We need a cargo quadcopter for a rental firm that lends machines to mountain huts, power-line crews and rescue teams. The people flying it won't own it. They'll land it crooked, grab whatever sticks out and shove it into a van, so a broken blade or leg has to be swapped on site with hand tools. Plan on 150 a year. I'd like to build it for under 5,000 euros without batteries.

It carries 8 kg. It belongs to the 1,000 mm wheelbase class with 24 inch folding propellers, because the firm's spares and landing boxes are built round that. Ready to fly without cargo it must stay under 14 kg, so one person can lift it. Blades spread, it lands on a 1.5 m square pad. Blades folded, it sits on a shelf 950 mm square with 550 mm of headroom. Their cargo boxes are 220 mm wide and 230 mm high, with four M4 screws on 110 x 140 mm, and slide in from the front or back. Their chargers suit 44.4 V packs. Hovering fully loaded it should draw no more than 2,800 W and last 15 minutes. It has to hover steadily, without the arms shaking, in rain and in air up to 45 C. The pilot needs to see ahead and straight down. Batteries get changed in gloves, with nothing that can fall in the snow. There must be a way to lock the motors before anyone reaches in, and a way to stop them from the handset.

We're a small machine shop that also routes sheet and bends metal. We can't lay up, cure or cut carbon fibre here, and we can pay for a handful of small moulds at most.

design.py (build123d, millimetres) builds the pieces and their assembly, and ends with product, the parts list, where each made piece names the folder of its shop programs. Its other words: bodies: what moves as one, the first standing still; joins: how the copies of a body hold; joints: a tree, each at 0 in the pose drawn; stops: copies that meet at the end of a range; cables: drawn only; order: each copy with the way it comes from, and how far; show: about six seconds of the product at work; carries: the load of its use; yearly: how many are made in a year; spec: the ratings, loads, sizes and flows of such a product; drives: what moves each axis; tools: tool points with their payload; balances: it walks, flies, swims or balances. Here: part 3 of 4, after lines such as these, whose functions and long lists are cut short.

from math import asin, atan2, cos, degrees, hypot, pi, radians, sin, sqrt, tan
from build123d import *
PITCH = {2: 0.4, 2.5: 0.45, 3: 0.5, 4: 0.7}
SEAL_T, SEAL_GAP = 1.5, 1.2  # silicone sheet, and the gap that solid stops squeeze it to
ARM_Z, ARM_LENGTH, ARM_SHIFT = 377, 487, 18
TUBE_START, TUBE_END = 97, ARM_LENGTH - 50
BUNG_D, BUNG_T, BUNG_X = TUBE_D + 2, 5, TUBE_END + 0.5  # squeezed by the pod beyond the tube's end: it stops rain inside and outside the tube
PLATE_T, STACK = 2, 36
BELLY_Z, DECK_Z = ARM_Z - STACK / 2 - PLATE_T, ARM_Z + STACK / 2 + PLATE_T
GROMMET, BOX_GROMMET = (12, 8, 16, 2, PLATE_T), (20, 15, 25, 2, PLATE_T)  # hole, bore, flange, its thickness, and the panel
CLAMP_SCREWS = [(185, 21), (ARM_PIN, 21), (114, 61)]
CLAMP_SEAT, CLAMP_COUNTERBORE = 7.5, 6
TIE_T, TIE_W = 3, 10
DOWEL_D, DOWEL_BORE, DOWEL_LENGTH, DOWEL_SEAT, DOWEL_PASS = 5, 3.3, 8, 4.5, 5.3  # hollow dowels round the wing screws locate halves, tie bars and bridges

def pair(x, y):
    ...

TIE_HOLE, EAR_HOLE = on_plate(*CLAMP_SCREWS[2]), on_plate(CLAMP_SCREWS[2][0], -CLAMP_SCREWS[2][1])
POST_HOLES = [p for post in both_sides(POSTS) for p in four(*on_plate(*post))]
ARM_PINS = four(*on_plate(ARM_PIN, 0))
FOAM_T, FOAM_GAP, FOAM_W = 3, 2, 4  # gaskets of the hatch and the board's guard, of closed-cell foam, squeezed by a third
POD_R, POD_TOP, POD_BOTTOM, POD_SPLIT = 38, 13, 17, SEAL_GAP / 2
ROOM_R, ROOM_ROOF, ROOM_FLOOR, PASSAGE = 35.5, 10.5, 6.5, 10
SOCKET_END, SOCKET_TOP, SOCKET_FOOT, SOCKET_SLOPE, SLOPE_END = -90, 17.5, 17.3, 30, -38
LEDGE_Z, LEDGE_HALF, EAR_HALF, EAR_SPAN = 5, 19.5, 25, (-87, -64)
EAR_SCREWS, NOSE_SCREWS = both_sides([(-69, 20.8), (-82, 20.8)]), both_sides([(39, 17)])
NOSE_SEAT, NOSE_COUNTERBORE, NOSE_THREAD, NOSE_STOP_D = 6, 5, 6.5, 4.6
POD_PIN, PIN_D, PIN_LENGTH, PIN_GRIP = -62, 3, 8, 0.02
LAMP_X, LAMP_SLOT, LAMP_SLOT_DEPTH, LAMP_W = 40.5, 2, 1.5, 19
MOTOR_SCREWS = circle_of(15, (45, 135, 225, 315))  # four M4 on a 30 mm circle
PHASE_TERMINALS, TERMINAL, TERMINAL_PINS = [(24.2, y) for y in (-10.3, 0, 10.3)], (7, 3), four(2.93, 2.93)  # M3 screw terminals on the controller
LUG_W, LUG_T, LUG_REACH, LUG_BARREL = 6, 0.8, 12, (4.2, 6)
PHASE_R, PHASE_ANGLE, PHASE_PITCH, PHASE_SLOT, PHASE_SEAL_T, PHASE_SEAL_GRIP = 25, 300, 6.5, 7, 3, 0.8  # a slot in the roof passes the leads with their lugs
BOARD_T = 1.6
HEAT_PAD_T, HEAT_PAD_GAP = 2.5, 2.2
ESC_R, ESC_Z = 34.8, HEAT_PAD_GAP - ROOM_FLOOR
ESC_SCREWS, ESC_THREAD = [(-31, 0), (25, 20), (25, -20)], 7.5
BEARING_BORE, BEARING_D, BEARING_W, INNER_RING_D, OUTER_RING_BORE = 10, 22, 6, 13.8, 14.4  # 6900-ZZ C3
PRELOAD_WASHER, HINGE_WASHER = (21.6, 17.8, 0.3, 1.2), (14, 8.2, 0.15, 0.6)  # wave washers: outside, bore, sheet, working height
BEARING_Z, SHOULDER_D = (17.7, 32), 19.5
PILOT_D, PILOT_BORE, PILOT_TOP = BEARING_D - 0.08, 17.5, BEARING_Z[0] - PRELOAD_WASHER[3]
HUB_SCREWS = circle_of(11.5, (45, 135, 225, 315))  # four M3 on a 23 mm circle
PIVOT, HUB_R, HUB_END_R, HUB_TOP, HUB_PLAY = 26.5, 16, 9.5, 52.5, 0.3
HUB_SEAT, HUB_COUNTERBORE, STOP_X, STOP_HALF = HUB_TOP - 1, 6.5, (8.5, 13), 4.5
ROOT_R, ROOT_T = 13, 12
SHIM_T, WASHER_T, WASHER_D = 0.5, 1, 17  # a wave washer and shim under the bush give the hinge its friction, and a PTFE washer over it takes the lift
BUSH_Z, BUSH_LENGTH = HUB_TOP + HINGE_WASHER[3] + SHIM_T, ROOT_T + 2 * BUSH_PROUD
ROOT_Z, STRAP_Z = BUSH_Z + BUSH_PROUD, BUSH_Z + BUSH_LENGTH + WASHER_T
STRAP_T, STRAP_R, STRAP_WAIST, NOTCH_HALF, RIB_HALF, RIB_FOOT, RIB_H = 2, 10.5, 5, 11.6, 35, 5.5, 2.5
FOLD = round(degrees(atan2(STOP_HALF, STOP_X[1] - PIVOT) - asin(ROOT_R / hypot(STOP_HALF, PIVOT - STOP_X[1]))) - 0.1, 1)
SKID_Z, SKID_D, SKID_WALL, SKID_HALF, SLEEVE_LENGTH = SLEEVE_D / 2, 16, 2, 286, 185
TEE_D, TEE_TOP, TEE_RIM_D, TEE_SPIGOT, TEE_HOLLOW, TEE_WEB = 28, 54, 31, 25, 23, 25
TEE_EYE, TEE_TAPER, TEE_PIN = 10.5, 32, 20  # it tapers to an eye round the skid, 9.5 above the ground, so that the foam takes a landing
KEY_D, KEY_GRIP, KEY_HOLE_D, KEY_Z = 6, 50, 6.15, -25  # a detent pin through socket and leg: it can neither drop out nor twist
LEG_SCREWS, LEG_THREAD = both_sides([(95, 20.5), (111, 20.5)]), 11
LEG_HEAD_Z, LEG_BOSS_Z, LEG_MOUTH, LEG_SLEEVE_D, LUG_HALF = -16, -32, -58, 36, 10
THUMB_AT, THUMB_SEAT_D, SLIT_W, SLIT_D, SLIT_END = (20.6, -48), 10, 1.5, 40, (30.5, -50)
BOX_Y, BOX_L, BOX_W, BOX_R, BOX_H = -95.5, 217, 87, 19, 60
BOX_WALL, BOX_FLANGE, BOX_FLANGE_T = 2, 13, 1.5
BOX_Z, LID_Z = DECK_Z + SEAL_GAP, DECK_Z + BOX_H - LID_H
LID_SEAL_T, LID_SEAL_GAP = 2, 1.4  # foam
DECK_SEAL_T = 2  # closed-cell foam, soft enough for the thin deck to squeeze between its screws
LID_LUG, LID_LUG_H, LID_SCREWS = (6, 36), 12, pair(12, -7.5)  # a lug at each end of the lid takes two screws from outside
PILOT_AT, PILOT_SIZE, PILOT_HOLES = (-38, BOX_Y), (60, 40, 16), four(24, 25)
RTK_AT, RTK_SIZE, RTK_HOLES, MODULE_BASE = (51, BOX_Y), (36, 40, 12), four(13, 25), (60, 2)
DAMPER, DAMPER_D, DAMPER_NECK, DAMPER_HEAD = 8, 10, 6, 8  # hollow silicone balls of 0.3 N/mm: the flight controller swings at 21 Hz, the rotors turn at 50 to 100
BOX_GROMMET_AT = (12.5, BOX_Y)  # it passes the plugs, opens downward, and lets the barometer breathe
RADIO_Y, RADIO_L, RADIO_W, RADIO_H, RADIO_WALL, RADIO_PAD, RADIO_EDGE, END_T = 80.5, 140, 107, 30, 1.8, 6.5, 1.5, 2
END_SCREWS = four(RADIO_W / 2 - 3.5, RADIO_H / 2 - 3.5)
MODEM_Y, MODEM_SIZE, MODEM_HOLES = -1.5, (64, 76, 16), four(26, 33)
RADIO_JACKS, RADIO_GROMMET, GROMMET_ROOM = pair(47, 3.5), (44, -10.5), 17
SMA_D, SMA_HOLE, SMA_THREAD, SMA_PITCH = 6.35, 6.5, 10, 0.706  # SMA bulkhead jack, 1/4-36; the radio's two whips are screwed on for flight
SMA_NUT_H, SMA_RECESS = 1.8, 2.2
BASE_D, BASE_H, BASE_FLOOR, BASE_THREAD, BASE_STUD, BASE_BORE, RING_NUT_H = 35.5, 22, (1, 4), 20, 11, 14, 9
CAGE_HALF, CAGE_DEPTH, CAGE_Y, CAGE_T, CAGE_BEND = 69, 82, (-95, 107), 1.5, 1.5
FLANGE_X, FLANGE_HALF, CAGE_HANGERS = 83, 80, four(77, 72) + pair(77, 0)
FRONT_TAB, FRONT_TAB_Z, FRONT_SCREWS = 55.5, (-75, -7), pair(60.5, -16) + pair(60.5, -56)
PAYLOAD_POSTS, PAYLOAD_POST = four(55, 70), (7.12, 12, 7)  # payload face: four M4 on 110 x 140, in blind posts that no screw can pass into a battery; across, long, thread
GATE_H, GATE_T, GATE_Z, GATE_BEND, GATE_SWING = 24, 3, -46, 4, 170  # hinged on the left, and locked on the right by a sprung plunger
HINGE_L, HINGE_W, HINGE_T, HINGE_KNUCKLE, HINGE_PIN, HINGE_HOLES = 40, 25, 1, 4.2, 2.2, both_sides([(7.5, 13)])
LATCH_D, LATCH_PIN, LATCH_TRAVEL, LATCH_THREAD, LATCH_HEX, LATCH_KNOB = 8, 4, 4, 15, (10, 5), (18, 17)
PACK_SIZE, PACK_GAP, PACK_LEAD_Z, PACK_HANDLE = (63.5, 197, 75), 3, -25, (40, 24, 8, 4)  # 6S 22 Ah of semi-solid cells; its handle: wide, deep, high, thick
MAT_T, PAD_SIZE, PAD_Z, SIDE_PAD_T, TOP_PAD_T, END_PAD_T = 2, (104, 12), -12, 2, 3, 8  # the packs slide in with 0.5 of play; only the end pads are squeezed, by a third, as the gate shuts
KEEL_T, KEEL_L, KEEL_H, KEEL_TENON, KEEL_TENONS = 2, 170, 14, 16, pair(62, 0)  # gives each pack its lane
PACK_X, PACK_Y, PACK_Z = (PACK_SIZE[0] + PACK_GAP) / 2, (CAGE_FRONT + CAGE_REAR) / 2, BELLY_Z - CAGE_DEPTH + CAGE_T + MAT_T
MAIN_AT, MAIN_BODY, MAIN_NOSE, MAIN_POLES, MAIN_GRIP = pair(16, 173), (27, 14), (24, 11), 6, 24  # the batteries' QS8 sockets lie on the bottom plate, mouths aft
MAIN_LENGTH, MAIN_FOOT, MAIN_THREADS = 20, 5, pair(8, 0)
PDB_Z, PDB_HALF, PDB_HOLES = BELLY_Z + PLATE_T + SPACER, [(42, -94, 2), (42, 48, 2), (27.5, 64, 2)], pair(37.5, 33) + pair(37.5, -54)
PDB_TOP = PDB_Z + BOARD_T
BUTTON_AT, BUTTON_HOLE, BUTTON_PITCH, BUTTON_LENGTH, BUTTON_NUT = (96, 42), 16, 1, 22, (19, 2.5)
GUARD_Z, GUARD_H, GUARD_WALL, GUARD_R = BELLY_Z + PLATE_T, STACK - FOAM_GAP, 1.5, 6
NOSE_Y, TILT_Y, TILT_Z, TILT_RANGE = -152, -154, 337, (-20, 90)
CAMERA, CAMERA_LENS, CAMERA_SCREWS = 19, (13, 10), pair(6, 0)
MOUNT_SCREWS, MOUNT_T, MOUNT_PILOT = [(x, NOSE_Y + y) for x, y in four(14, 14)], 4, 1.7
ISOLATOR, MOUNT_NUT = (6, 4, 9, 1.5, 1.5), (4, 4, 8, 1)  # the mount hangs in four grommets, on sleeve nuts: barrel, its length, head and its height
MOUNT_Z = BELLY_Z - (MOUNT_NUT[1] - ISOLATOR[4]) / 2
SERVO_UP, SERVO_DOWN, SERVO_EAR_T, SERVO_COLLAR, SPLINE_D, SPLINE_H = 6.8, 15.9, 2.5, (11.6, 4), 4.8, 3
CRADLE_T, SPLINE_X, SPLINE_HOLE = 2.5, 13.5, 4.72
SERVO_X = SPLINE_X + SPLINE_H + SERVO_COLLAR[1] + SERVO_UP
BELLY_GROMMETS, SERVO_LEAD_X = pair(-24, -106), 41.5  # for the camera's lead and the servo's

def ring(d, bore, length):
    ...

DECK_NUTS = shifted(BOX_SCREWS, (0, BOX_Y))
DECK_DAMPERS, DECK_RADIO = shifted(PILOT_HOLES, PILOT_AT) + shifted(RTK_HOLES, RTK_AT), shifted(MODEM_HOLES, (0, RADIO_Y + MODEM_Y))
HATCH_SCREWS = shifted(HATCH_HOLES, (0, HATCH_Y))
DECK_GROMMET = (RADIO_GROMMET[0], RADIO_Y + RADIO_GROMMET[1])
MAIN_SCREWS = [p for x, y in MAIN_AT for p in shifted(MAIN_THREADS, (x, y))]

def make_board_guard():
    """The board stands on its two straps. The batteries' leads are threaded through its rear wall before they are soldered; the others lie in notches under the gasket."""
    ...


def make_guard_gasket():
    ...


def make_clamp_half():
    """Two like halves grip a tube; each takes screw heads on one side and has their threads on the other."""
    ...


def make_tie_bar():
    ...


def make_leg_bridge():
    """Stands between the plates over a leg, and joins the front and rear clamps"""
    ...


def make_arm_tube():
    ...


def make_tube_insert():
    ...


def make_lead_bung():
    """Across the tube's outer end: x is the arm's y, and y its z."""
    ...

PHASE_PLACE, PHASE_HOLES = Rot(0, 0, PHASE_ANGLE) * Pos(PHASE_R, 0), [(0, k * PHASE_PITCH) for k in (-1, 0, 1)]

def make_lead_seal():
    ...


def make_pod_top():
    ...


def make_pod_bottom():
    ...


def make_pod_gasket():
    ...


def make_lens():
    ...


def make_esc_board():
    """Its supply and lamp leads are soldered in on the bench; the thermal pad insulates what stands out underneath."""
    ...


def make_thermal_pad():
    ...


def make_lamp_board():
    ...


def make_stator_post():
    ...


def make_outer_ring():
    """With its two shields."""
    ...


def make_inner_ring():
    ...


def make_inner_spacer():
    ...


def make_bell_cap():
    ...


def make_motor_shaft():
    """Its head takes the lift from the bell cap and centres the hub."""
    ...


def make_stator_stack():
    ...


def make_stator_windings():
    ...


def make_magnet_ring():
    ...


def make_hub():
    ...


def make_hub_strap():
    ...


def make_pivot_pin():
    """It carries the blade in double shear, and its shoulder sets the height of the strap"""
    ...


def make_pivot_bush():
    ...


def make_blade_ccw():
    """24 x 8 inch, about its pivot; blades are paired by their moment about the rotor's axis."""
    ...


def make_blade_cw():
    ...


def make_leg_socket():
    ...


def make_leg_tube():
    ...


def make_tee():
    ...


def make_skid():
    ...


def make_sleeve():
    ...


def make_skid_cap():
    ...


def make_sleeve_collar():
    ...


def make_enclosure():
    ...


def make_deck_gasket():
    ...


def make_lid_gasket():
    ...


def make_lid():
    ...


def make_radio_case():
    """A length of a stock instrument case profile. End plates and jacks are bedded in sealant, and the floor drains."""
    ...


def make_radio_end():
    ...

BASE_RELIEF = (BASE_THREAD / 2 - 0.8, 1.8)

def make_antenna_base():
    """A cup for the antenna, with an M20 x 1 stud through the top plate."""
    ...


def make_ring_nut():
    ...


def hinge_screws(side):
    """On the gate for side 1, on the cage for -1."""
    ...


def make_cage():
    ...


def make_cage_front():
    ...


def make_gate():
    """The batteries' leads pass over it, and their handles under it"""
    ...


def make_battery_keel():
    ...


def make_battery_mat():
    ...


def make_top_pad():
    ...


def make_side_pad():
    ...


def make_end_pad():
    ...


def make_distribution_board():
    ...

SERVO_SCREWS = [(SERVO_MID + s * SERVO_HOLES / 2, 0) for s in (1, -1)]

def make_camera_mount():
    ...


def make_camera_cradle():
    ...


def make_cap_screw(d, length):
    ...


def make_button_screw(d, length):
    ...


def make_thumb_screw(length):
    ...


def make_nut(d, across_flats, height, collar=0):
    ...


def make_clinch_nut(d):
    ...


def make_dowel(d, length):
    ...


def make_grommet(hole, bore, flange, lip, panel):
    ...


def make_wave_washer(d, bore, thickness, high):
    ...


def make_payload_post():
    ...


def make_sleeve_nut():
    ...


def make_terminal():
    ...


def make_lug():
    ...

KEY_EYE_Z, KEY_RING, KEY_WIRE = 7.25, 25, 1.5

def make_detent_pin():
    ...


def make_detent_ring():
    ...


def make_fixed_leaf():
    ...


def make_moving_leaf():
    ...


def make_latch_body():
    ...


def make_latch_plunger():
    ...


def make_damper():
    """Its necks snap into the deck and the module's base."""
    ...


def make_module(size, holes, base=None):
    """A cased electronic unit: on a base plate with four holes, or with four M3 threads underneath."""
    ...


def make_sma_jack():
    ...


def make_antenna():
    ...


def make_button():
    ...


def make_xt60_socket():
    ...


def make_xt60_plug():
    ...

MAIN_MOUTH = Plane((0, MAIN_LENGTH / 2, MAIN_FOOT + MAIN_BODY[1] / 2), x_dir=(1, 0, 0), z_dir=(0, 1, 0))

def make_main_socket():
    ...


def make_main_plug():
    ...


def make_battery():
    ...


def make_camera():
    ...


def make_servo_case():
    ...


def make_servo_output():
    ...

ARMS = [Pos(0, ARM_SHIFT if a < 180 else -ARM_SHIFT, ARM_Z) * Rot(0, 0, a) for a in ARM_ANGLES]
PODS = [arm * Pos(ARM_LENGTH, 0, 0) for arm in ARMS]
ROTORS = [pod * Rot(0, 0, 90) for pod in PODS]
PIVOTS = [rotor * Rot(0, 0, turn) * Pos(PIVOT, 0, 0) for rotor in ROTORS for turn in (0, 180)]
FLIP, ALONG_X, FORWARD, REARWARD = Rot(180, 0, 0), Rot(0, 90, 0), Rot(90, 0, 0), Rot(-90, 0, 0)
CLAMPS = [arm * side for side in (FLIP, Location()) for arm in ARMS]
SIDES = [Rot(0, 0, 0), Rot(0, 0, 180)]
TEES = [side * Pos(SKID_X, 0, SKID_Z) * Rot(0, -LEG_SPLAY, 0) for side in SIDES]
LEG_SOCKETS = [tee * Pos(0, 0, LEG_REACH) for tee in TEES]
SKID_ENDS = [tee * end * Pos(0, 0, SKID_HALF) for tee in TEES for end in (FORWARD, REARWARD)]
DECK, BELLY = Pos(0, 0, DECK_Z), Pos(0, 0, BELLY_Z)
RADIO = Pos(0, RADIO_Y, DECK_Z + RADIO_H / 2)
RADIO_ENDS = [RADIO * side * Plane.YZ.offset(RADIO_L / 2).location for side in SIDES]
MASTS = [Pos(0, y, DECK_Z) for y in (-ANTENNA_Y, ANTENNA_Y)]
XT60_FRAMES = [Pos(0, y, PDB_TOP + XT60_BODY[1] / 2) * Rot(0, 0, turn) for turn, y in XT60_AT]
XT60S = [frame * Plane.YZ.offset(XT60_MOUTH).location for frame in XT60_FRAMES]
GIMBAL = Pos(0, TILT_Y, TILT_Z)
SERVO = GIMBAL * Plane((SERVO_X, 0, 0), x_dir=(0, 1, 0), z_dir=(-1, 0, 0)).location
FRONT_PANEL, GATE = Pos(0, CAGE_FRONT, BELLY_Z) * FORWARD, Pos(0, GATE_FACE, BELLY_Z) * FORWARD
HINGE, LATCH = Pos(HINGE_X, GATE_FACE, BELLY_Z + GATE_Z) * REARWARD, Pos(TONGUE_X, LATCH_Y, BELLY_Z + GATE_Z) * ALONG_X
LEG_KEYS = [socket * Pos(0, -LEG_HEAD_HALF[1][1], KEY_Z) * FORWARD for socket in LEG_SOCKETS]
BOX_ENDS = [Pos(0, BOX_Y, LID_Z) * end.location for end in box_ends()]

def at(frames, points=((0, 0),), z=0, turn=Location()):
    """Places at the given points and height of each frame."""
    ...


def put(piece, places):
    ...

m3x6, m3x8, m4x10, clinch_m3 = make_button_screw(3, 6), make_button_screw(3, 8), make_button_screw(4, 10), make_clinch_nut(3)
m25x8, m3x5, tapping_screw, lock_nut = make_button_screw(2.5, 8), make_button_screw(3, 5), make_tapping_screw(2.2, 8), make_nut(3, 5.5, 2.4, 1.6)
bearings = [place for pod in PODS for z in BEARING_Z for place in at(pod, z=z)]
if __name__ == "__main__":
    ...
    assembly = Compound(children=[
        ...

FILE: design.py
        Pos(0, 0, GUARD_Z) * make_board_guard(),  # Board guard-1
        Pos(0, 0, DECK_Z - PLATE_T - FOAM_T) * make_guard_gasket(),  # Guard gasket-1
        *put(make_clamp_half(), CLAMPS),  # Clamp half
        *put(make_cap_screw(3, 18), at(CLAMPS, [(x, -y) for x, y in CLAMP_SCREWS], CLAMP_SEAT)),  # Clamp screw
        *put(ring(DOWEL_D, DOWEL_BORE, DOWEL_LENGTH), at(CLAMPS, [(CLAMP_SCREWS[2][0], -CLAMP_SCREWS[2][1])], DOWEL_SEAT - DOWEL_LENGTH)),  # Hollow dowel
        *put(make_tie_bar(), at(SIDES, [(0, -TIE_HOLE[1])], ARM_Z - TIE_T / 2)),  # Tie bar
        *put(make_leg_bridge(), at(SIDES, z=ARM_Z)),  # Leg bridge
        *put(m3x8, at(DECK, POST_HOLES) + at(BELLY, POST_HOLES, turn=FLIP)),  # Plate screw
        *put(m3x8, at(BELLY, ARM_PINS, turn=FLIP)),  # Arm pin screw
        *put(m3x5, at(DECK, ARM_PINS)),  # Hump screw
        *put(lock_nut, at(Location(), PDB_HOLES, PDB_TOP)),  # Lock nut
        *put(make_arm_tube(), ARMS),  # Arm tube
        *put(make_tube_insert(), at(ARMS, [(TUBE_START, 0)], turn=ALONG_X)),  # Tube insert

        *put(make_lead_bung(), [arm * Plane.YZ.offset(BUNG_X).location for arm in ARMS]),  # Lead bung
        *put(make_pod_top(), PODS),  # Pod top
        *put(make_pod_bottom(), PODS),  # Pod bottom
        *put(make_pod_gasket(), at(PODS, z=-SEAL_T / 2)),  # Pod gasket
        *put(make_dowel(PIN_D, PIN_LENGTH), at(PODS, [(POD_PIN, 0)], SOCKET_TOP - 0.3 - PIN_LENGTH)),  # Pod pin
        *put(make_button_screw(3, 10), at(PODS, EAR_SCREWS, LEDGE_Z)),  # Ear screw
        *put(make_cap_screw(2.5, 12), at(PODS, NOSE_SCREWS, -NOSE_SEAT, FLIP)),  # Nose screw
        *put(make_lens(), PODS),  # Lens
        *put(make_lamp_board(), [pod * Plane.YZ.offset(LAMP_X - BOARD_T / 2).location for pod in PODS]),  # Lamp board
        *put(make_thermal_pad(), at(PODS, z=(HEAT_PAD_GAP - HEAT_PAD_T) / 2 - ROOM_FLOOR)),  # Thermal pad
        *put(make_esc_board(), at(PODS, z=ESC_Z)),  # Speed controller board
        *put(m25x8, at(PODS, ESC_SCREWS, ESC_Z + BOARD_T)),  # Board screw
        *put(make_terminal(), at(PODS, PHASE_TERMINALS, ESC_Z + BOARD_T)),  # Motor terminal
        *put(make_lug(), at(PODS, PHASE_TERMINALS, ESC_Z + BOARD_T + TERMINAL[1])),  # Motor lug
        *put(make_button_screw(3, 4), at(PODS, PHASE_TERMINALS, ESC_Z + BOARD_T + TERMINAL[1] + LUG_T)),  # Terminal screw
        *put(make_lead_seal(), at(PODS, z=(ROOM_ROOF + POD_TOP - PHASE_SEAL_T) / 2, turn=PHASE_PLACE)),  # Lead seal
        *put(make_stator_post(), PODS),  # Stator post
        *put(m4x10, at(PODS, MOTOR_SCREWS, ROOM_ROOF, FLIP)),  # Motor screw
        *put(make_stator_stack(), PODS),  # Motor stator
        *put(make_stator_windings(), PODS),  # Motor windings
        *put(make_outer_ring(), bearings),  # Bearing outer ring
        *put(make_inner_ring(), bearings),  # Bearing inner ring
        *put(make_wave_washer(*PRELOAD_WASHER), at(PODS, z=PILOT_TOP)),  # Preload washer
        *put(make_inner_spacer(), at(ROTORS, z=BEARING_Z[0] + BEARING_W)),  # Inner spacer
        *put(make_magnet_ring(), ROTORS),  # Motor rotor
        *put(make_bell_cap(), ROTORS),  # Bell cap
        *put(make_motor_shaft(), ROTORS),  # Motor shaft
        *put(ring(12, 4.3, 1), at(ROTORS, z=BEARING_Z[0] - 1)),  # Retaining washer
        *put(make_button_screw(4, 8), at(ROTORS, z=BEARING_Z[0] - 1, turn=FLIP)),  # Shaft screw
        *put(make_hub(), ROTORS),  # Hub
        *put(make_cap_screw(3, 10), at(ROTORS, HUB_SCREWS, HUB_SEAT)),  # Hub screw
        *put(make_pivot_pin(), PIVOTS),  # Pivot pin
        *put(make_pivot_bush(), at(PIVOTS, z=ROOT_Z)),  # Pivot bush
        *put(make_wave_washer(*HINGE_WASHER), at(PIVOTS, z=HUB_TOP)),  # Wave washer
        *put(ring(14, 8.1, SHIM_T), at(PIVOTS, z=BUSH_Z - SHIM_T)),  # Blade shim
        *put(ring(WASHER_D, 8.2, WASHER_T), at(PIVOTS, z=STRAP_Z - WASHER_T)),  # Blade washer
        *put(make_blade_ccw(), at(PIVOTS[0:2] + PIVOTS[4:6], z=ROOT_Z)),  # Blade CCW
        *put(make_blade_cw(), at(PIVOTS[2:4] + PIVOTS[6:8], z=ROOT_Z)),  # Blade CW
        *put(make_hub_strap(), at(ROTORS, z=STRAP_Z)),  # Hub strap
        *put(make_cap_screw(3, 8), at(PIVOTS, z=STRAP_Z + STRAP_T + RIB_H)),  # Pivot screw
        *put(make_leg_socket(), LEG_SOCKETS),  # Leg socket
        *put(make_cap_screw(4, 50), at(SIDES, LEG_SCREWS, DECK_Z)),  # Leg screw
        *put(make_thumb_screw(20), at([s * Plane.YZ.location for s in LEG_SOCKETS], [THUMB_AT], LUG_HALF)),  # Leg thumb screw
        *put(make_detent_pin(), LEG_KEYS),  # Leg pin
        *put(make_detent_ring(), at(LEG_KEYS, z=KEY_EYE_Z, turn=FORWARD * Pos(0, 0, -KEY_EYE_Z))),  # Leg pin ring
        *put(make_leg_tube(), at(TEES, z=TEE_TOP)),  # Leg tube
        *put(make_tee(), TEES),  # Tee
        *put(make_dowel(PIN_D, TEE_PIN), at(TEES, [(-TEE_PIN / 2, 0)], turn=ALONG_X)),  # Tee pin
        *put(make_skid(), TEES),  # Skid
        *put(make_sleeve(), at(SKID_ENDS, z=-SLEEVE_LENGTH)),  # Foam sleeve
        *put(make_sleeve_collar(), at(SKID_ENDS, z=-SLEEVE_LENGTH, turn=FLIP)),  # Sleeve collar
        *put(make_skid_cap(), SKID_ENDS),  # Skid cap
        Pos(0, BOX_Y, BOX_Z) * make_enclosure(),  # Enclosure-1
        Pos(0, BOX_Y, LID_Z) * make_lid(),  # Enclosure lid-1
        Pos(0, BOX_Y, DECK_Z + (SEAL_GAP - DECK_SEAL_T) / 2) * make_deck_gasket(),  # Deck gasket-1
        Pos(0, BOX_Y, LID_Z - LID_SEAL_T) * make_lid_gasket(),  # Lid gasket-1
        *put(m3x8, at(BOX_ENDS, LID_SCREWS)),  # Lid screw
        *put(m3x6, at(Location(), DECK_NUTS, BOX_Z + BOX_FLANGE_T)),  # Enclosure screw
        *put(clinch_m3, at(DECK, DECK_NUTS, -PLATE_T, FLIP)),  # Deck nut
        Pos(*PILOT_AT, DECK_Z + DAMPER) * make_module(PILOT_SIZE, PILOT_HOLES, MODULE_BASE),  # Flight controller-1
        Pos(*RTK_AT, DECK_Z + DAMPER) * make_module(RTK_SIZE, RTK_HOLES, MODULE_BASE),  # RTK receiver-1
        *put(make_damper(), at(DECK, DECK_DAMPERS)),  # Damper
        *put(make_grommet(*GROMMET), at(DECK, [DECK_GROMMET]) + at(BELLY, BELLY_GROMMETS, PLATE_T)),  # Grommet
        Pos(*BOX_GROMMET_AT, DECK_Z) * make_grommet(*BOX_GROMMET),  # Enclosure grommet-1
        Pos(*BUTTON_AT, BELLY_Z) * FLIP * make_button(),  # Motor stop switch-1
        Pos(*BUTTON_AT, BELLY_Z + PLATE_T) * Rot(0, 0, 30) * make_nut(BUTTON_HOLE, *BUTTON_NUT),  # Switch nut-1
        RADIO * make_radio_case(),  # Radio case-1
        *put(make_radio_end(), RADIO_ENDS),  # Radio end plate
        *put(m25x8, at(RADIO_ENDS, END_SCREWS, END_T)),  # End plate screw
        Pos(0, RADIO_Y + MODEM_Y, DECK_Z + RADIO_WALL) * make_module(MODEM_SIZE, MODEM_HOLES),  # Radio modem-1
        *put(make_button_screw(3, 10), at(DECK, DECK_RADIO, -PLATE_T, FLIP)),  # Radio screw
        *put(make_sma_jack(), at(RADIO, RADIO_JACKS, RADIO_H / 2 - RADIO_WALL) + at(MASTS, z=BASE_FLOOR[0])),  # SMA jack
        *put(make_nut(SMA_D, 7.9, SMA_NUT_H), at(RADIO, RADIO_JACKS, RADIO_H / 2) + at(MASTS, z=BASE_FLOOR[1])),  # SMA nut
        *put(make_antenna_base(), MASTS),  # Antenna base
        *put(make_ring_nut(), at(MASTS, z=-PLATE_T)),  # Ring nut
        *put(make_antenna(), MASTS),  # GNSS antenna
        Pos(0, 0, PDB_Z) * make_distribution_board(),  # Distribution board-1
        *put(make_button_screw(3, 14), at(BELLY, PDB_HOLES, turn=FLIP)),  # Post screw
        *put(make_xt60_socket(), XT60S),  # Arm socket
        *put(make_xt60_plug(), XT60S),  # Arm plug
        *put(make_main_socket(), at(BELLY, MAIN_AT, PLATE_T)),  # Battery socket
        *put(m3x6, at(BELLY, MAIN_SCREWS, turn=FLIP)),  # Socket screw
        *put(make_main_plug(), at(BELLY, MAIN_AT, PLATE_T, MAIN_MOUTH.location)),  # Battery plug
        BELLY * make_cage(),  # Battery cage-1
        *put(make_button_screw(4, 6), at(BELLY, CAGE_HANGERS, -CAGE_T, FLIP)),  # Hanger screw
        *put(clinch_m3, at(FRONT_PANEL, FRONT_SCREWS, -CAGE_T, FLIP) + at(GATE, hinge_screws(-1), CAGE_T) + at(GATE, hinge_screws(1), GATE_T)),  # Clinch nut M3
        *put(clinch_m3, at(DECK, HATCH_SCREWS, -PLATE_T, FLIP)),  # Hatch nut
        *put(make_clinch_nut(4), at(BELLY, CAGE_HANGERS, PLATE_T)),  # Clinch nut M4
        *put(make_payload_post(), at(BELLY, PAYLOAD_POSTS, CAGE_T - CAGE_DEPTH, FLIP)),  # Payload post
        FRONT_PANEL * make_cage_front(),  # Cage front-1
        *put(m3x5, at(FRONT_PANEL, FRONT_SCREWS, PLATE_T)),  # Cage screw
        BELLY * make_gate(),  # Cage gate-1
        HINGE * make_fixed_leaf(),  # Gate hinge fixed leaf-1
        HINGE * make_moving_leaf(),  # Gate hinge moving leaf-1
        *put(m3x6, at(GATE, hinge_screws(-1) + hinge_screws(1), -HINGE_T, FLIP)),  # Hinge screw
        LATCH * make_latch_body(),  # Gate latch body-1
        LATCH * make_latch_plunger(),  # Gate latch plunger-1
        LATCH * Pos(0, 0, -GATE_T - 4) * make_nut(LATCH_D, 13, 4),  # Latch nut-1
        Pos(0, 0, PACK_Z - MAT_T) * make_battery_mat(),  # Battery mat-1
        Plane((-KEEL_T / 2, PACK_Y, PACK_Z - MAT_T), x_dir=(0, 1, 0), z_dir=(1, 0, 0)).location * make_battery_keel(),  # Battery keel-1
        *put(make_end_pad(), at(FRONT_PANEL, [(0, PAD_Z)], turn=FLIP) + at(GATE, [(0, GATE_Z)], GATE_T)),  # End pad
        *put(make_side_pad(), [Pos(0, PACK_Y, BELLY_Z + PAD_Z) * side * Plane.YZ.offset(CAGE_T - CAGE_HALF).location for side in SIDES]),  # Side pad
        *put(make_top_pad(), at(BELLY, pair(PACK_X - 10, PACK_Y), turn=FLIP * Rot(0, 0, 90))),  # Top pad
        *put(make_battery(), at(Location(), pair(PACK_X, PACK_Y), PACK_Z)),  # Battery
        GIMBAL * make_camera_mount(),  # Camera mount-1
        *put(make_grommet(*ISOLATOR), at(Location(), MOUNT_SCREWS, MOUNT_Z)),  # Mount grommet
        *put(make_sleeve_nut(), at(BELLY, MOUNT_SCREWS)),  # Mount nut
        *put(m3x6, at(BELLY, MOUNT_SCREWS, PLATE_T)),  # Mount screw
        SERVO * make_servo_case(),  # Tilt servo case-1
        SERVO * make_servo_output(),  # Tilt servo output-1
        *put(tapping_screw, at(SERVO, SERVO_SCREWS, SERVO_EAR_T)),  # Servo screw
        GIMBAL * make_camera_cradle(),  # Camera cradle-1
        GIMBAL * make_camera(),  # Camera-1
        *put(make_cap_screw(2, 5), at(SERVO, z=SERVO_X - SPLINE_X + 1.5)),  # Spline screw
        *put(make_cap_screw(2, 6), at(GIMBAL * REARWARD, CAMERA_SCREWS, CAMERA / 2 + CRADLE_T)),  # Camera screw
    ])

ALU, ALU7, LAMINATE, CARBON_FIBRE = "aluminium 6061-T6", "aluminium 7075-T6", "phenolic laminate", "carbon fibre"  # the carbon is bought cut and drilled
CARBON, BLACK, GREY, BRIGHT = "#48484e plastic", "#202024 anodised aluminium", "#55555c anodised aluminium", "#c4c4cc anodised aluminium"


def made(material, finish, **more):
    return {"material": material, "finish": finish, **more}


def bought(name, material, finish, grams, **more):
    return {"bought": name, "material": material, "finish": finish, "grams": grams, **more}


def standard(name, finish="stainless steel"):
    return {"bought": name, "material": "stainless steel", "finish": finish}


def thread(male, d, start, end, pitch=None):
    return {"male": male, "d": d, "pitch": pitch or PITCH[d], "from": list(start), "to": list(end)}


def tapped(points, d, low, high):
    return [thread(False, d, (x, y, low), (x, y, high)) for x, y in points]


DARK_SCREW = "blackened steel"
STATOR = "frameless outrunner motor 6218, 24 slots, 28 poles, 150 KV, 50 V 50 A, 3.2 N m"
SERVO_NAME = "hobby servo micro 13 g, metal gears, 5 V, 0.18 N m"
BEARING = "ball bearing 6900-ZZ C3, 10 x 22 x 6"
DETENT_PIN = "detent pin 6 x 50 with ring, stainless, 17 kN double shear"
BUTT_HINGE = "butt hinge 40 x 25 x 1, steel, 2 screws a leaf, 4 kg a pair"
PLUNGER = "index plunger M8x1, pin 4, travel 4, no rest position"
PIECES = {
    "Top plate": made(CARBON_FIBRE, CARBON),
    "Bottom plate": made(CARBON_FIBRE, CARBON),
    "Hatch": made(LAMINATE, CARBON),
    "Hatch gasket": made("foam", "black foam"),
    "Board guard": made("PA12", "black plastic"),
    "Guard gasket": made("foam", "black foam"),
    "Clamp half": made(ALU, BLACK),
    "Tie bar": made(ALU, GREY),
    "Leg bridge": made(ALU, BLACK),
    "Arm tube": made(CARBON_FIBRE, CARBON),
    "Tube insert": made("PA6", "black plastic"),
    "Lead bung": made("silicone", "black rubber"),
    "Lead seal": made("silicone", "black rubber"),
    "Pod top": made(ALU, GREY),
    "Pod bottom": made(ALU, BLACK),
    "Pod gasket": made("silicone", "black rubber"),
    "Lens": made("PC", "white plastic"),
    "Lamp board": made("FR4", "green"),
    "Speed controller board": made("FR4", "green"),
    "Thermal pad": made("silicone", "grey rubber"),
    "Stator post": made(ALU, BLACK),
    "Inner spacer": made(ALU7, "aluminium"),
    "Bell cap": made(ALU, GREY),
    "Motor shaft": made("stainless steel 420", "stainless steel"),
    "Hub": made(ALU7, GREY),
    "Hub strap": made(ALU7, BRIGHT),
    "Pivot pin": made("stainless steel 303", "stainless steel"),
    "Pivot bush": made("phosphor bronze", "bronze"),
    "Blade CCW": made("PA6-GF30", "#c9c8d2 plastic"),
    "Blade CW": made("PA6-GF30", "#c9c8d2 plastic"),
    "Leg socket": made(ALU, BLACK),
    "Leg tube": made(ALU, GREY),
    "Tee": made(ALU, BLACK),
    "Skid": made(ALU7, GREY),
    "Foam sleeve": made("foam", "#48484c foam"),
    "Skid cap": made("rubber EPDM", "black rubber"),
    "Sleeve collar": made("rubber EPDM", "black rubber"),
    "Enclosure": made(ALU, BLACK),
    "Enclosure lid": made(ALU, BRIGHT),
    "Deck gasket": made("foam", "black foam"),
    "Lid gasket": made("foam", "black foam"),
    "Radio case": made("aluminium 6063-T6", BRIGHT),
    "Radio end plate": made("aluminium 5052-H32", GREY),
    "Antenna base": made(ALU, BLACK, threads=[thread(True, BASE_THREAD, (0, 0, -BASE_RELIEF[1]), (0, 0, -BASE_STUD), 1)]),
    "Ring nut": made(ALU, BLACK, threads=[thread(False, BASE_THREAD, (0, 0, 0), (0, 0, -RING_NUT_H), 1)]),
    "Distribution board": made("FR4", "green"),
    "Battery cage": made("aluminium 5052-H32", BLACK),
    "Cage front": made(LAMINATE, "#18181a plastic"),
    "Cage gate": made("aluminium 5052-H32", BLACK),
    "Battery keel": made("aluminium 5052-H32", "aluminium"),
    "Battery mat": made("foam", "black foam"),
    "Top pad": made("foam", "black foam"),
    "Side pad": made("foam", "black foam"),
    "End pad": made("foam", "black foam"),
    "Camera mount": made("PA12", "black plastic"),
    "Camera cradle": made("PA12", "black plastic"),

    "Motor stator": bought(STATOR, "laminated silicon steel", "steel", 145),
    "Motor windings": bought(STATOR, "copper, varnished", "copper", 70),
    "Motor rotor": bought(STATOR, "steel ring with neodymium magnets", "blackened steel", 140),
    "Bearing outer ring": bought(BEARING, "bearing steel", "steel", 6),
    "Bearing inner ring": bought(BEARING, "bearing steel", "steel", 3),
    "Preload washer": bought("wave spring washer for bearing 608, 21.6 x 17.8 x 0.3, 30 N", "spring steel", "bright steel", 0.277, flexible=True),
    "Retaining washer": bought("large washer ISO7093 M4, 12 x 1", "stainless steel", "stainless steel", 0.8),
    "Mount nut": bought("sleeve nut M3 x 4, barrel 4, flat head 8, hexagon socket, steel", "zinc steel", DARK_SCREW, 0.5, threads=tapped([(0, 0)], 3, 0, -MOUNT_NUT[1])),
    "Blade washer": bought("ptfe washer 8.2 x 17 x 1", "ptfe", "white plastic", 0.4),
    "Blade shim": bought("shim ring 8 x 14 x 0.5, DIN 988", "stainless steel", "stainless steel", 0.4),
    "Wave washer": bought("wave spring washer 8 x 14 x 0.15, for 8 mm shaft, 25 N", "spring steel", "bright steel", 0.119, flexible=True),
    "Pod pin": standard("ISO2338 3x8"),
    "Tee pin": standard("ISO2338 3x20"),
    "Hollow dowel": bought("dowel sleeve 5 x 3.3 x 8, ground steel", "stainless steel", "stainless steel", 0.7),
    "Leg pin": bought(DETENT_PIN, "stainless steel 304", "stainless steel", 14.8),
    "Leg pin ring": bought(DETENT_PIN, "stainless steel 304", "stainless steel", 1.02),
    "Hatch screw": standard("ISO7380 M3x8", DARK_SCREW),
    "Hatch nut": standard("CLINCH M3"),  # those in the plates are the knurled press-in kind for carbon sheet
    "Deck nut": standard("CLINCH M3"),
    "Clamp screw": standard("ISO4762 M3x18"),
    "Plate screw": standard("ISO7380 M3x8", DARK_SCREW),
    "Arm pin screw": standard("ISO7380 M3x8", DARK_SCREW),
    "Hump screw": standard("ISO7380 M3x5", DARK_SCREW),
    "Lock nut": standard("ISO10511 M3"),
    "Ear screw": standard("ISO7380 M3x10"),
    "Nose screw": standard("ISO4762 M2.5x12"),
    "Board screw": standard("ISO7380 M2.5x8"),
    "Terminal screw": standard("ISO7380 M3x4"),
    "Motor screw": standard("ISO7380 M4x10"),
    "Shaft screw": standard("ISO7380 M4x8"),
    "Hub screw": standard("ISO4762 M3x10"),
    "Pivot screw": standard("ISO4762 M3x8"),
    "Leg screw": standard("ISO4762 M4x50", DARK_SCREW),
    "Enclosure screw": standard("ISO7380 M3x6"),
    "Lid screw": standard("ISO7380 M3x8", DARK_SCREW),
    "End plate screw": standard("ISO7380 M2.5x8"),
    "Radio screw": standard("ISO7380 M3x10"),
    "Post screw": standard("ISO7380 M3x14"),
    "Socket screw": standard("ISO7380 M3x6"),
    "Cage screw": standard("ISO7380 M3x5", DARK_SCREW),
    "Hanger screw": standard("ISO7380 M4x6", DARK_SCREW),
    "Hinge screw": standard("ISO7380 M3x6"),
    "Mount screw": standard("ISO7380 M3x6", DARK_SCREW),
    "Servo screw": standard("TAPPING 2.2x8"),
    "Spline screw": standard("ISO4762 M2x5"),
    "Camera screw": standard("ISO4762 M2x6"),
    "Clinch nut M3": standard("CLINCH M3"),
    "Clinch nut M4": standard("CLINCH M4"),
    "Leg thumb screw": bought("knurled thumb screw M4 x 20, with collar, head 16 x 9.5, nylon locking patch", "stainless steel 303", "stainless steel", 9.4, threads=[thread(True, 4, (0, 0, 0), (0, 0, -20))]),
    "Gate hinge fixed leaf": bought(BUTT_HINGE, "zinc steel", "zinc steel", 6.3),
    "Gate hinge moving leaf": bought(BUTT_HINGE, "zinc steel", "zinc steel", 4.5),
    "Gate latch body": bought(PLUNGER, "zinc steel", "zinc steel", 6, threads=[thread(True, LATCH_D, (0, 0, -1), (0, 0, -LATCH_THREAD), 1)]),
    "Gate latch plunger": bought(PLUNGER, "steel pin, blackened, with a pa6 knob", "black", 6),
    "Latch nut": standard("ISO4035 M8x1"),
    "Payload post": bought("self-clinching standoff M4 x 12, blind, steel", "zinc steel", "zinc steel", 3.1, threads=tapped([(0, 0)], 4, PAYLOAD_POST[1], PAYLOAD_POST[1] - PAYLOAD_POST[2])),
    "Motor terminal": bought("board screw terminal M3, 7 x 7 x 3, 50 A, soldered through four pins", "brass, tinned", "tin", 1.4, threads=tapped([(0, 0)], 3, 0, TERMINAL[1])),
    "Motor lug": bought("ring terminal 2.5 mm2, M3, with a sleeve over its barrel", "copper, tinned", "tin", 0.8),
    "Damper": bought("hollow silicone damping ball 10 x 8, for 6 mm holes, 0.3 N/mm", "silicone", "blue rubber", 0.4, flexible=True),
    "Grommet": bought("rubber grommet for a 12 mm hole, 12 x 8, 2 mm panel", "rubber", "black rubber", 0.95, flexible=True),
    "Enclosure grommet": bought("rubber grommet for a 20 mm hole, 20 x 15, 2 mm panel", "rubber", "black rubber", 1.99, flexible=True),
    "Mount grommet": bought("rubber grommet for a 6 mm hole, 6 x 4, 1.5 mm panel", "rubber", "black rubber", 0.2, flexible=True),
    "Flight controller": bought("cased flight controller with gyros, barometer and compass, two supply inputs, five analogue inputs, 5 V 2.5 W", "aluminium", "#c85a1e anodised aluminium", 70),
    "RTK receiver": bought("two-antenna RTK receiver module, 5 V 1 W", "aluminium", "aluminium", 35),
    "Radio modem": bought("video and data radio module with a switched output, 15 km, 12 V 8 W", "aluminium", BLACK, 95, threads=tapped(MODEM_HOLES, 3, 0, 7)),
    "GNSS antenna": bought("helical GNSS antenna with SMA plug", "abs", "#2c2c30 plastic", 28, threads=[thread(False, SMA_D, (0, 0, BASE_FLOOR[1] + SMA_RECESS), (0, 0, BASE_FLOOR[1] + 8), SMA_PITCH)]),
    "SMA jack": bought("SMA bulkhead jack for RG178", "brass", "nickel", 3.5, threads=[thread(True, SMA_D, (0, 0, 0), (0, 0, SMA_THREAD), SMA_PITCH)]),
    "SMA nut": bought("thin panel nut 1/4-36, hexagon 7.9, 1.8 thick, brass", "brass", "nickel", 0.4, threads=[thread(False, SMA_D, (0, 0, 0), (0, 0, SMA_NUT_H), SMA_PITCH)]),
    "Motor stop switch": bought("sealed latching push switch 16 mm, two poles, normally closed, with potted leads, 36 V 2 A", "stainless steel", "red plastic", 15,
                                threads=[thread(True, BUTTON_HOLE, (0, 0, 0), (0, 0, -10), BUTTON_PITCH)]),
    "Switch nut": bought("thin panel nut M16x1, hexagon 19, 2.5 thick, brass", "brass", "nickel", 2.4, threads=[thread(False, BUTTON_HOLE, (0, 0, 0), (0, 0, BUTTON_NUT[1]), BUTTON_PITCH)]),
    "Arm socket": bought("XT60PW board connector, 30 A, 60 A for seconds", "pa6", "yellow plastic", 4),
    "Arm plug": bought("XT60 cable plug, 30 A, 60 A for seconds", "pa6", "yellow plastic", 4),
    "Battery socket": bought("QS8 connector with two signal poles, in a holder with brass M3 inserts, 110 A, 200 A for seconds", "pa6", "black plastic", 20, threads=tapped(MAIN_THREADS, 3, 0, MAIN_FOOT)),
    "Battery plug": bought("QS8-S anti-spark cable plug with two signal poles, 110 A, 200 A for seconds", "pa6", "black plastic", 18),
    "Battery": bought("semi-solid lithium battery module 6S 22.2 V 22 Ah, 10 C for seconds, with handle, fuse, charge protection and thermistor", "semi-solid lithium pouch cells in a sleeve", "#26262a plastic", 2000),
    "Camera": bought("1080p micro camera 19 mm, 12 V 1.5 W", "abs", "black plastic", 10,
                     threads=[thread(False, 2, (x, CAMERA / 2, 0), (x, CAMERA / 2 - 5, 0)) for x, _ in CAMERA_SCREWS]),
    "Tilt servo case": bought(SERVO_NAME, "pa6, glass-filled", "black plastic", 12.7),
    "Tilt servo output": bought(SERVO_NAME, "brass", "brass", 0.7, threads=tapped([(0, 0)], 2, SERVO_X - SPLINE_X, SERVO_X - SPLINE_X - 4.5)),
}
for name, piece in PIECES.items():
    if "bought" not in piece:
        piece["folder"] = name.lower().replace(" ", "_")

ARM_NUMBERS, BLADE_NUMBERS = (1, 2, 3, 4), range(1, 9)
TURNS = {1: 1, 2: -1, 3: 1, 4: -1}  # anticlockwise, clockwise
BLADES = dict(zip(BLADE_NUMBERS, (f"Blade {hand}-{n}" for first in (1, 3) for hand in ("CCW", "CW") for n in (first, first + 1))))
ABOVE, BELOW, FRONT, REAR, RIGHT, LEFT = [0, 0, 1], [0, 0, -1], [0, -1, 0], [0, 1, 0], [1, 0, 0], [-1, 0, 0]


def copies(name, last, first=1):
    return [f"{name}-{n}" for n in range(first, last + 1)]


def share(name, k, count):
    """The copies of a piece that belong to arm, leg or clamp k."""
    return copies(name, k * count, (k - 1) * count + 1)


def point(frame, x=0, y=0, z=0):
    return [round(v, 3) for v in (frame * Pos(x, y, z)).position]


def way(frame, x=0, y=0, z=0):
    return [round(v, 5) for v in (frame * Pos(x, y, z)).position - frame.position]


def of_blade(j):
    return (j + 1) // 2


BODIES = {"frame": ["Bottom plate-1"], "camera": ["Tilt servo output-1", "Camera cradle-1", "Camera-1", "Spline screw-1", *copies("Camera screw", 2)]}
for k in ARM_NUMBERS:
    BODIES[f"rotor {k}"] = [
        *(f"{name}-{k}" for name in ("Bell cap", "Motor rotor", "Motor shaft", "Inner spacer", "Retaining washer", "Shaft screw", "Hub", "Hub strap")),
        *(copy for name in ("Bearing inner ring", "Pivot pin", "Pivot screw", "Wave washer", "Blade shim", "Blade washer") for copy in share(name, k, 2)),
        *share("Hub screw", k, 4)]
BODIES |= {f"blade {j}": [BLADES[j], f"Pivot bush-{j}"] for j in BLADE_NUMBERS}
BODIES["gate"] = ["Cage gate-1", "End pad-2", "Gate hinge moving leaf-1", "Gate latch body-1", "Latch nut-1", *copies("Clinch nut M3", 8, 7), *copies("Hinge screw", 4, 3)]
BODIES["gate latch"] = ["Gate latch plunger-1"]

JOINTS = [
    *({"name": f"rotor {k}", "type": "hinge", "on": "frame", "moves": f"rotor {k}", "at": point(PODS[k - 1], z=BEARING_Z[1]), "axis": [0, 0, TURNS[k]]} for k in ARM_NUMBERS),
    *({"name": f"blade {j}", "type": "hinge", "on": f"rotor {of_blade(j)}", "moves": f"blade {j}", "at": point(PIVOTS[j - 1], z=ROOT_Z + ROOT_T / 2),
       "axis": [0, 0, TURNS[of_blade(j)]], "range": [-FOLD, FOLD], "holds_by": [f"Blade shim-{j}", f"Pivot bush-{j}"]} for j in BLADE_NUMBERS),
    {"name": "camera tilt", "type": "hinge", "on": "frame", "moves": "camera", "at": point(GIMBAL, SPLINE_X), "axis": RIGHT, "range": list(TILT_RANGE)},
    {"name": "gate", "type": "hinge", "on": "frame", "moves": "gate", "at": point(HINGE, z=HINGE_KNUCKLE / 2), "axis": ABOVE, "range": [0, GATE_SWING],
     "after": {"gate latch": LATCH_TRAVEL}, "holds_by": ["Gate latch plunger-1", "Battery cage-1"]},
    {"name": "gate latch", "type": "slide", "on": "gate", "moves": "gate latch", "at": point(LATCH), "axis": RIGHT, "range": [0, LATCH_TRAVEL]},
]
STOPS = [{"joint": f"blade {j}", "at": end, "between": [BLADES[j], f"Hub-{of_blade(j)}"]} for j in BLADE_NUMBERS for end in (-FOLD, FOLD)]
DRIVES = [
    *({"joint": f"rotor {k}", "by": [f"Motor stator-{k}", f"Motor rotor-{k}"], "rated": 1.6, "peak": 3.2, "speed": 36000} for k in ARM_NUMBERS),
    {"joint": "camera tilt", "by": ["Tilt servo case-1", "Tilt servo output-1"], "rated": 0.06, "peak": 0.18, "speed": 60},  # the speed that the controller sets
]

JOINS = [
    *([copy, "Top plate-1", "press"] for copy in copies("Hatch nut", 4) + copies("Deck nut", 6)), *([copy, "Bottom plate-1", "press"] for copy in copies("Clinch nut M4", 6)),
    *([copy, "Battery cage-1", "press"] for copy in copies("Clinch nut M3", 6) + copies("Payload post", 4)), *([copy, "Cage gate-1", "press"] for copy in copies("Clinch nut M3", 8, 7)),
    *([f"Hollow dowel-{n}", f"Clamp half-{n}", "press"] for n in range(1, 9)),
    *([copy, "Battery cage-1", "glue"] for copy in ["Battery mat-1", "Battery keel-1", *copies("Side pad", 2)]), ["End pad-1", "Cage front-1", "glue"], ["End pad-2", "Cage gate-1", "glue"],
    *([copy, "Bottom plate-1", "glue"] for copy in copies("Top pad", 2)), ["Lid gasket-1", "Enclosure lid-1", "glue"], ["Hatch gasket-1", "Hatch-1", "glue"], ["Guard gasket-1", "Top plate-1", "glue"],
    *([copy, "Top plate-1", "snap"] for copy in ["Grommet-1", "Enclosure grommet-1", *copies("Damper", 8)]), *([copy, "Bottom plate-1", "snap"] for copy in copies("Grommet", 3, 2)),
    *([copy, f"{module}-1", "snap"] for k, module in enumerate(("Flight controller", "RTK receiver"), 1) for copy in share("Damper", k, 4)),
    *([copy, "Camera mount-1", "snap"] for copy in copies("Mount grommet", 4)),
    *([BLADES[j], f"Pivot bush-{j}", "overmould"] for j in BLADE_NUMBERS),
    ["Camera cradle-1", "Tilt servo output-1", "press"],
]
for k in ARM_NUMBERS:
    JOINS += [
        *([f"Arm tube-{k}", half, "clamp"] for half in (f"Clamp half-{k}", f"Clamp half-{k + 4}", f"Pod top-{k}", f"Pod bottom-{k}")),
        *([f"{a}-{k}", f"{b}-{k}", "glue"] for a, b in (("Tube insert", "Arm tube"), ("Lens", "Pod bottom"), ("Lamp board", "Pod bottom"), ("Motor stator", "Stator post"), ("Motor rotor", "Bell cap"))),
        *([f"{a}-{k}", f"{b}-{k}", "press"] for a, b in (("Pod pin", "Pod top"), ("Lead seal", "Pod top"), ("Motor shaft", "Bell cap"), ("Arm plug", "Arm socket"))),
        [f"Bearing outer ring-{2 * k}", f"Stator post-{k}", "glue"],
        [f"Thermal pad-{k}", f"Pod bottom-{k}", "glue"],  # by its self-adhesive face
        *([copy, f"Hub-{k}", "press"] for copy in share("Pivot pin", k, 2)),
        *([copy, f"Speed controller board-{k}", "solder"] for copy in share("Motor terminal", k, 3)),
        *([copy, f"Motor shaft-{k}", "press"] for copy in share("Bearing inner ring", k, 2)),
        *([copy, f"{seat}-{k}", "glue"] for name, count, seat in (("Shaft screw", 1, "Motor shaft"), ("Hub screw", 4, "Bell cap")) for copy in share(name, k, count)),
        *([screw, pin, "glue"] for screw, pin in zip(share("Pivot screw", k, 2), share("Pivot pin", k, 2))),
        [f"Arm socket-{k}", "Distribution board-1", "solder"]]
for k in (1, 2):
    JOINS += [
        [f"Leg tube-{k}", f"Leg socket-{k}", "clamp"], [f"Leg pin-{k}", f"Leg socket-{k}", "snap"], [f"Tee pin-{k}", f"Tee-{k}", "press"], [f"Tee-{k}", f"Leg tube-{k}", "glue"], [f"Skid-{k}", f"Tee-{k}", "glue"],
        *([copy, f"Skid-{k}", "press"] for name in ("Sleeve collar", "Foam sleeve", "Skid cap") for copy in share(name, k, 2)),
        *([end, sleeve, "glue"] for name in ("Sleeve collar", "Skid cap") for end, sleeve in zip(share(name, k, 2), share("Foam sleeve", k, 2))),  # contact cement; they are changed together
        [f"Battery plug-{k}", f"Battery socket-{k}", "press"]]


# ======== Order of assembly

def step(names, side=None, travel=30):
    names = [names] if isinstance(names, str) else names
    return {"put": names, "from": side, "travel": travel} if side else {"put": names}


def group(name, *steps):
    return {"group": name, "steps": list(steps)}


def arm_steps(k):
    lower, upper = ([f"Bearing outer ring-{n}", f"Bearing inner ring-{n}"] for n in (2 * k - 1, 2 * k))
    outward, inward = way(ARMS[k - 1], 1), way(ARMS[k - 1], -1)
    return [
        # The bonded bell is spun on its shaft and balanced in two planes to 2 g mm (ISO 21940 G6.3), with putty in the cap's groove and inside the ring's skirt
        group(f"bell {k}", step(f"Bell cap-{k}"), step(f"Motor shaft-{k}", ABOVE, 40), step(f"Motor rotor-{k}", BELOW)),
        group(f"motor {k}", step(f"Stator post-{k}"), step(upper, BELOW), step(f"Inner spacer-{k}", BELOW), step(lower, BELOW),
              step([f"Motor stator-{k}", f"Motor windings-{k}"], ABOVE), step(f"@bell {k}", ABOVE, 40), step(f"Retaining washer-{k}", BELOW, 10), step(f"Shaft screw-{k}", BELOW, 20),
              step(f"Preload washer-{k}", BELOW, 20), step(f"Pod top-{k}", BELOW), step(share("Motor screw", k, 4), BELOW), step(f"Lead seal-{k}", BELOW, 15)),
        group(f"board {k}", step(f"Speed controller board-{k}"), step(share("Motor terminal", k, 3), ABOVE, 10)),
        group(f"controller {k}", step(f"Pod bottom-{k}"), step(f"Thermal pad-{k}", ABOVE, 10), step(f"@board {k}", ABOVE, 10), step(share("Board screw", k, 3), ABOVE, 20),
              step(f"Lamp board-{k}", ABOVE, 20), step(f"Lens-{k}", outward, 15), step(f"Pod gasket-{k}", ABOVE, 15), step(f"Lead bung-{k}", ABOVE, 20),
              step(share("Motor lug", k, 3), ABOVE, 10), step(share("Terminal screw", k, 3), ABOVE, 10)),  # the motor lies beside the open pod; the leads curl into their loop as it closes
        group(f"arm {k}", step(f"Arm tube-{k}"), step(f"Tube insert-{k}", inward), step(f"@controller {k}", BELOW), step(f"@motor {k}", ABOVE),
              step(f"Pod pin-{k}", ABOVE, 10), step(share("Ear screw", k, 4), ABOVE), step(share("Nose screw", k, 2), BELOW)),
    ]


def propeller_steps(k):
    blades = (2 * k - 1, 2 * k)
    return [
        *(group(f"blade {j}", step(f"Pivot bush-{j}"), step(BLADES[j], ABOVE, 25)) for j in blades),  # moulded round its bush
        group(f"propeller {k}", step(f"Hub-{k}"), step(share("Pivot pin", k, 2), BELOW, 25), step(share("Wave washer", k, 2), ABOVE, 20), step(share("Blade shim", k, 2), ABOVE, 20),
              *(step(f"@blade {j}", ABOVE, 25) for j in blades), step(share("Blade washer", k, 2), ABOVE, 10), step(f"Hub strap-{k}", ABOVE, 10), step(share("Pivot screw", k, 2), ABOVE, 15)),
        # The spread propeller is balanced on a mandrel through the hub's pilot bore to 2 g mm, by sanding the heavy blade's face near its tip; it is changed only as a whole
        step(f"@propeller {k}", ABOVE, 15), step(share("Hub screw", k, 4), ABOVE, 35),
    ]


def leg_steps(k):
    tee = TEES[k - 1]
    ends = [way(end, z=1) for end in SKID_ENDS[2 * k - 2:2 * k]]
    return [
        group(f"leg {k}", step(f"Tee-{k}"), step(f"Skid-{k}", ends[0], SKID_HALF + TEE_D), step(f"Tee pin-{k}", way(tee, 1), 25), step(f"Leg tube-{k}", way(tee, z=1)),
              *(step(copy, end, travel) for name, travel in (("Sleeve collar", SLEEVE_LENGTH + 10), ("Foam sleeve", SLEEVE_LENGTH + 5), ("Skid cap", 15)) for copy, end in zip(share(name, k, 2), ends))),
        step(f"@leg {k}", way(tee, z=-1), 55), step([f"Leg pin-{k}", f"Leg pin ring-{k}"], way(tee, y=-1), KEY_GRIP + 10), step(f"Leg thumb screw-{k}", way(tee, 1)),
    ]


CORNERS = {1: 3, 2: 4, 3: 1, 4: 2}  # each arm's place in a pattern of four


def lower_screws(k):
    return copies("Plate screw", 48, 25)[CORNERS[k] - 1::4] + [f"Arm pin screw-{CORNERS[k]}"]


ORDER = [
    *(entry for k in ARM_NUMBERS for entry in arm_steps(k)),
    group("mount", step("Camera mount-1"), step(copies("Mount grommet", 4), ABOVE, 10)),
    group("camera", step(["Tilt servo case-1", "Tilt servo output-1"]), step("@mount", RIGHT, 60), step(copies("Servo screw", 2), LEFT, 12), step("Camera cradle-1", LEFT, 10),
          step("Spline screw-1", LEFT, 12), step("Camera-1", BELOW), step(copies("Camera screw", 2), REAR, 12)),
    *(group(f"clamp {n}", step(f"Clamp half-{n}"), step(f"Hollow dowel-{n}", ABOVE if n < 5 else BELOW, 10)) for n in range(1, 9)),
    group("distribution", step("Distribution board-1"), step(copies("Arm socket", 4), ABOVE, 10)),
    group("radio", step("Radio case-1"), {"put": copies("SMA jack", 2), "path": [[0, 0, -11], [RADIO_L, 0, 0]]}, step(copies("SMA nut", 2), ABOVE, 12)),
    *(group(f"mast {k}", step(f"Antenna base-{k}"), step(f"SMA jack-{k + 2}", BELOW, 25), step(f"SMA nut-{k + 2}", ABOVE, 25), step(f"GNSS antenna-{k}", ABOVE, 25)) for k in (1, 2)),
    group("deck", step("Top plate-1"), step(copies("Hatch nut", 4) + copies("Deck nut", 6), BELOW, 5), step(["Grommet-1", "Enclosure grommet-1"], ABOVE, 10),
          step("@radio", ABOVE, 10), step("Radio modem-1", LEFT, RADIO_L), step(copies("Radio screw", 4), BELOW, 15),
          step("Radio end plate-1", RIGHT, 10), step(copies("End plate screw", 4), RIGHT, 12), step("Radio end plate-2", LEFT, 10), step(copies("End plate screw", 8, 5), LEFT, 12),
          step("@mast 1", ABOVE, 15), step("@mast 2", ABOVE, 15), step(copies("Ring nut", 2), BELOW, 15), step(copies("Damper", 8), ABOVE, 10), step(["Flight controller-1", "RTK receiver-1"], ABOVE),
          step("Guard gasket-1", BELOW, 20)),
    group("hatch", step("Hatch-1"), step("Hatch gasket-1", BELOW, 10)),
    group("lid", step("Enclosure lid-1"), step("Lid gasket-1", BELOW, 20)),
    group("cage", step("Battery cage-1"), step(copies("Clinch nut M3", 4), REAR, 5), step(copies("Clinch nut M3", 6, 5), FRONT, 5), step(copies("Payload post", 4), ABOVE, 15), step("Battery mat-1", ABOVE, 90),
          step("Battery keel-1", ABOVE, 10), step("Side pad-1", RIGHT, 10), step("Side pad-2", LEFT, 10)),
    group("cage front", step("Cage front-1"), step("End pad-1", REAR, 10)),
    group("gate", step("Cage gate-1"), step(copies("Clinch nut M3", 8, 7), FRONT, 5), step("End pad-2", FRONT, 10), step(["Gate hinge fixed leaf-1", "Gate hinge moving leaf-1"], REAR, 10),
          step(copies("Hinge screw", 4, 3), REAR, 10)),

    # The bottom plate is the jig: each piece of the frame is screwed to it, or drops over a dowel or a pin screw
    step("Bottom plate-1"), step(copies("Clinch nut M4", 6), ABOVE, 5), step(copies("Grommet", 3, 2), ABOVE, 10), step(copies("Top pad", 2), BELOW, 10),
    step("Motor stop switch-1", BELOW, 25), step("Switch nut-1", ABOVE, 25),
    *(entry for k in ARM_NUMBERS for entry in (step(f"@clamp {k}", ABOVE), step(lower_screws(k), BELOW, 12))),
    step("@camera", BELOW, 10), step(copies("Mount nut", 4), BELOW, 40), step(copies("Mount screw", 4), ABOVE, 15),
    step(copies("Tie bar", 2) + copies("Leg bridge", 2), ABOVE, 40),
    step(copies("Post screw", 4), BELOW, 20), step("Board guard-1", ABOVE, 40), step("@distribution", ABOVE, 40), step(copies("Lock nut", 4), ABOVE, 15),
    step(copies("Battery socket", 2), ABOVE, 10), step(copies("Socket screw", 4), BELOW, 10),
    *(entry for k in ARM_NUMBERS for entry in (step(f"@arm {k}", ABOVE, 40), step(f"@clamp {k + 4}", ABOVE), step(share("Clamp screw", k + 4, 3), ABOVE), step(share("Clamp screw", k, 3), BELOW))),
    step("@deck", ABOVE), step(copies("Plate screw", 24) + copies("Hump screw", 4), ABOVE, 12),
    *({"put": [f"Arm plug-{k}"], "path": [way(XT60_FRAMES[k - 1], 9), [0, 0, 40]]} for k in ARM_NUMBERS),  # through the hatch, as in service
    step("@hatch", ABOVE), step(copies("Hatch screw", 4), ABOVE, 10),
    step(copies("Leg socket", 2), BELOW, 10), step(copies("Leg screw", 8), ABOVE, 55),
    step("@cage", BELOW, 20), step(copies("Hanger screw", 6), BELOW, 12), {"put": ["@cage front"], "path": [[0, -4, 0], [0, 0, -90]]}, step(copies("Cage screw", 4), FRONT, 8),
    step("Deck gasket-1", ABOVE, 80), step("Enclosure-1", ABOVE, 80), step(copies("Enclosure screw", 6), ABOVE, 60),
    step("@lid", ABOVE, 20), step(copies("Lid screw", 2), RIGHT, 12), step(copies("Lid screw", 4, 3), LEFT, 12),
    *(entry for k in (1, 2) for entry in leg_steps(k)),
    *(entry for k in ARM_NUMBERS for entry in propeller_steps(k)),
    *(step(copy, REAR, PACK_SIZE[1] + 20) for copy in copies("Battery", 2)),
    step("@gate", REAR), step(copies("Hinge screw", 2), REAR, 10), step("Latch nut-1", BELOW, 20), step(["Gate latch body-1", "Gate latch plunger-1"], RIGHT, 25), step(copies("Battery plug", 2), REAR, 15),
]


# ======== Electrics
# 44.4 V (50.4 full), 63 A in loaded hover and 200 A for seconds: two fused 6S modules, each on a QS8 plug and 8 AWG leads, put in series by the distribution board.
#   The flight controller reads the current, the sum and the mid-point, and so each module's voltage, and each module's thermistor by its plug's two signal poles.
#   It arms only if the two are within 0.6 V, and returns on the weaker or hotter one. A module's protection stops charging only: in flight nothing but its fuse opens.
#   It goes by four XT60 plugs and 12 AWG pairs (50 A each for seconds) to the speed controllers; three 14 AWG leads with lugs go from each to its motor.
#   Each controller has 900 uF of hybrid polymer capacitors, good for 18 A of ripple (11 A in loaded hover). Suppressors there and on the distribution board
#   conduct from 57 V and clamp at 82 V; transistors and converters are 100 V parts.
#   The motors have no encoder and no brake: two shunts on each controller, each read by its own pair of Kelvin tracks, give the rotor's angle.
# Four converters of 1 A on the distribution board, each behind a fuse of its own:
#   5 V main and 5 V backup, each by its own lead to one of the flight controller's two inputs (0.5 A, and through it the RTK receiver, 0.2 A);
#   5 V for the tilt servo (0.7 A stalled), and for the socket of a cargo release, whose lead comes with it and passes the servo's grommet;
#   12 V for the radio (0.7 A) and, behind a resetting fuse, the camera (0.15 A), each by a lead that also carries the video.
# 12 V, 0.2 A and 3.3 V on each speed controller: gate drivers, processor, and the lamp by two wires.
# Signals: the flight controller's third lead brings four throttle lines, servo and release to the distribution board, and reads the stop's loops; a five-core lead goes on to each pod.
#   One data lead joins flight controller and radio, one the RTK receiver; coaxial leads reach the two antennas and the radio's two sockets.
# Stop: a pod's gate supply runs only while its enable line is fed (4.1 V; it needs 1.5). Each 5 V rail feeds it through its own pole of the stop switch, lead and plug,
#   and nothing else does: the pressed switch stops all motors at any time and leaves the navigation live, while one broken lead or rail drops nothing.
#   Turning rotors are stopped from afar: the handset's stop raises the radio's switched output, and a transistor pulls the line to ground, whatever the flight controller does.
#   That controller only reads the two loops, and arms once it has seen both open and shut. The switch then locks the motors out for handling. The boards are lacquered against rain.
# The main supply's plug has six poles and the backup's seven, and the camera's is a Pico-Clasp beside the servo's GH, so that none goes into its neighbour's socket.

BEND = 3.2  # a cable's bends, in diameters
RED, DARK = "red rubber", "black rubber"


def cable(d, finish, corners, frame=Location(), starts_on="frame", tied_to=0):
    """Straight runs from corner to corner, with a bend at each; tied to a thicker cable, it takes that one's bends."""
    corners = [(frame * Pos(*c)).position for c in corners]
    runs = [(b - a).normalized() for a, b in zip(corners, corners[1:])]
    marks = [(corners[0], runs[0])]
    for corner, before, after in zip(corners[1:], runs, runs[1:]):
        back = max(BEND * max(d, tied_to) * tan(radians(before.get_angle(after)) / 2), d)
        marks += [(corner - before * back, before), (corner + after * back, after)]
    marks.append((corners[-1], runs[-1]))
    return {"d": d, "finish": finish, "through": [["frame" if n else starts_on, [round(v, 2) for v in p], [round(v, 4) for v in t]] for n, (p, t) in enumerate(marks)]}
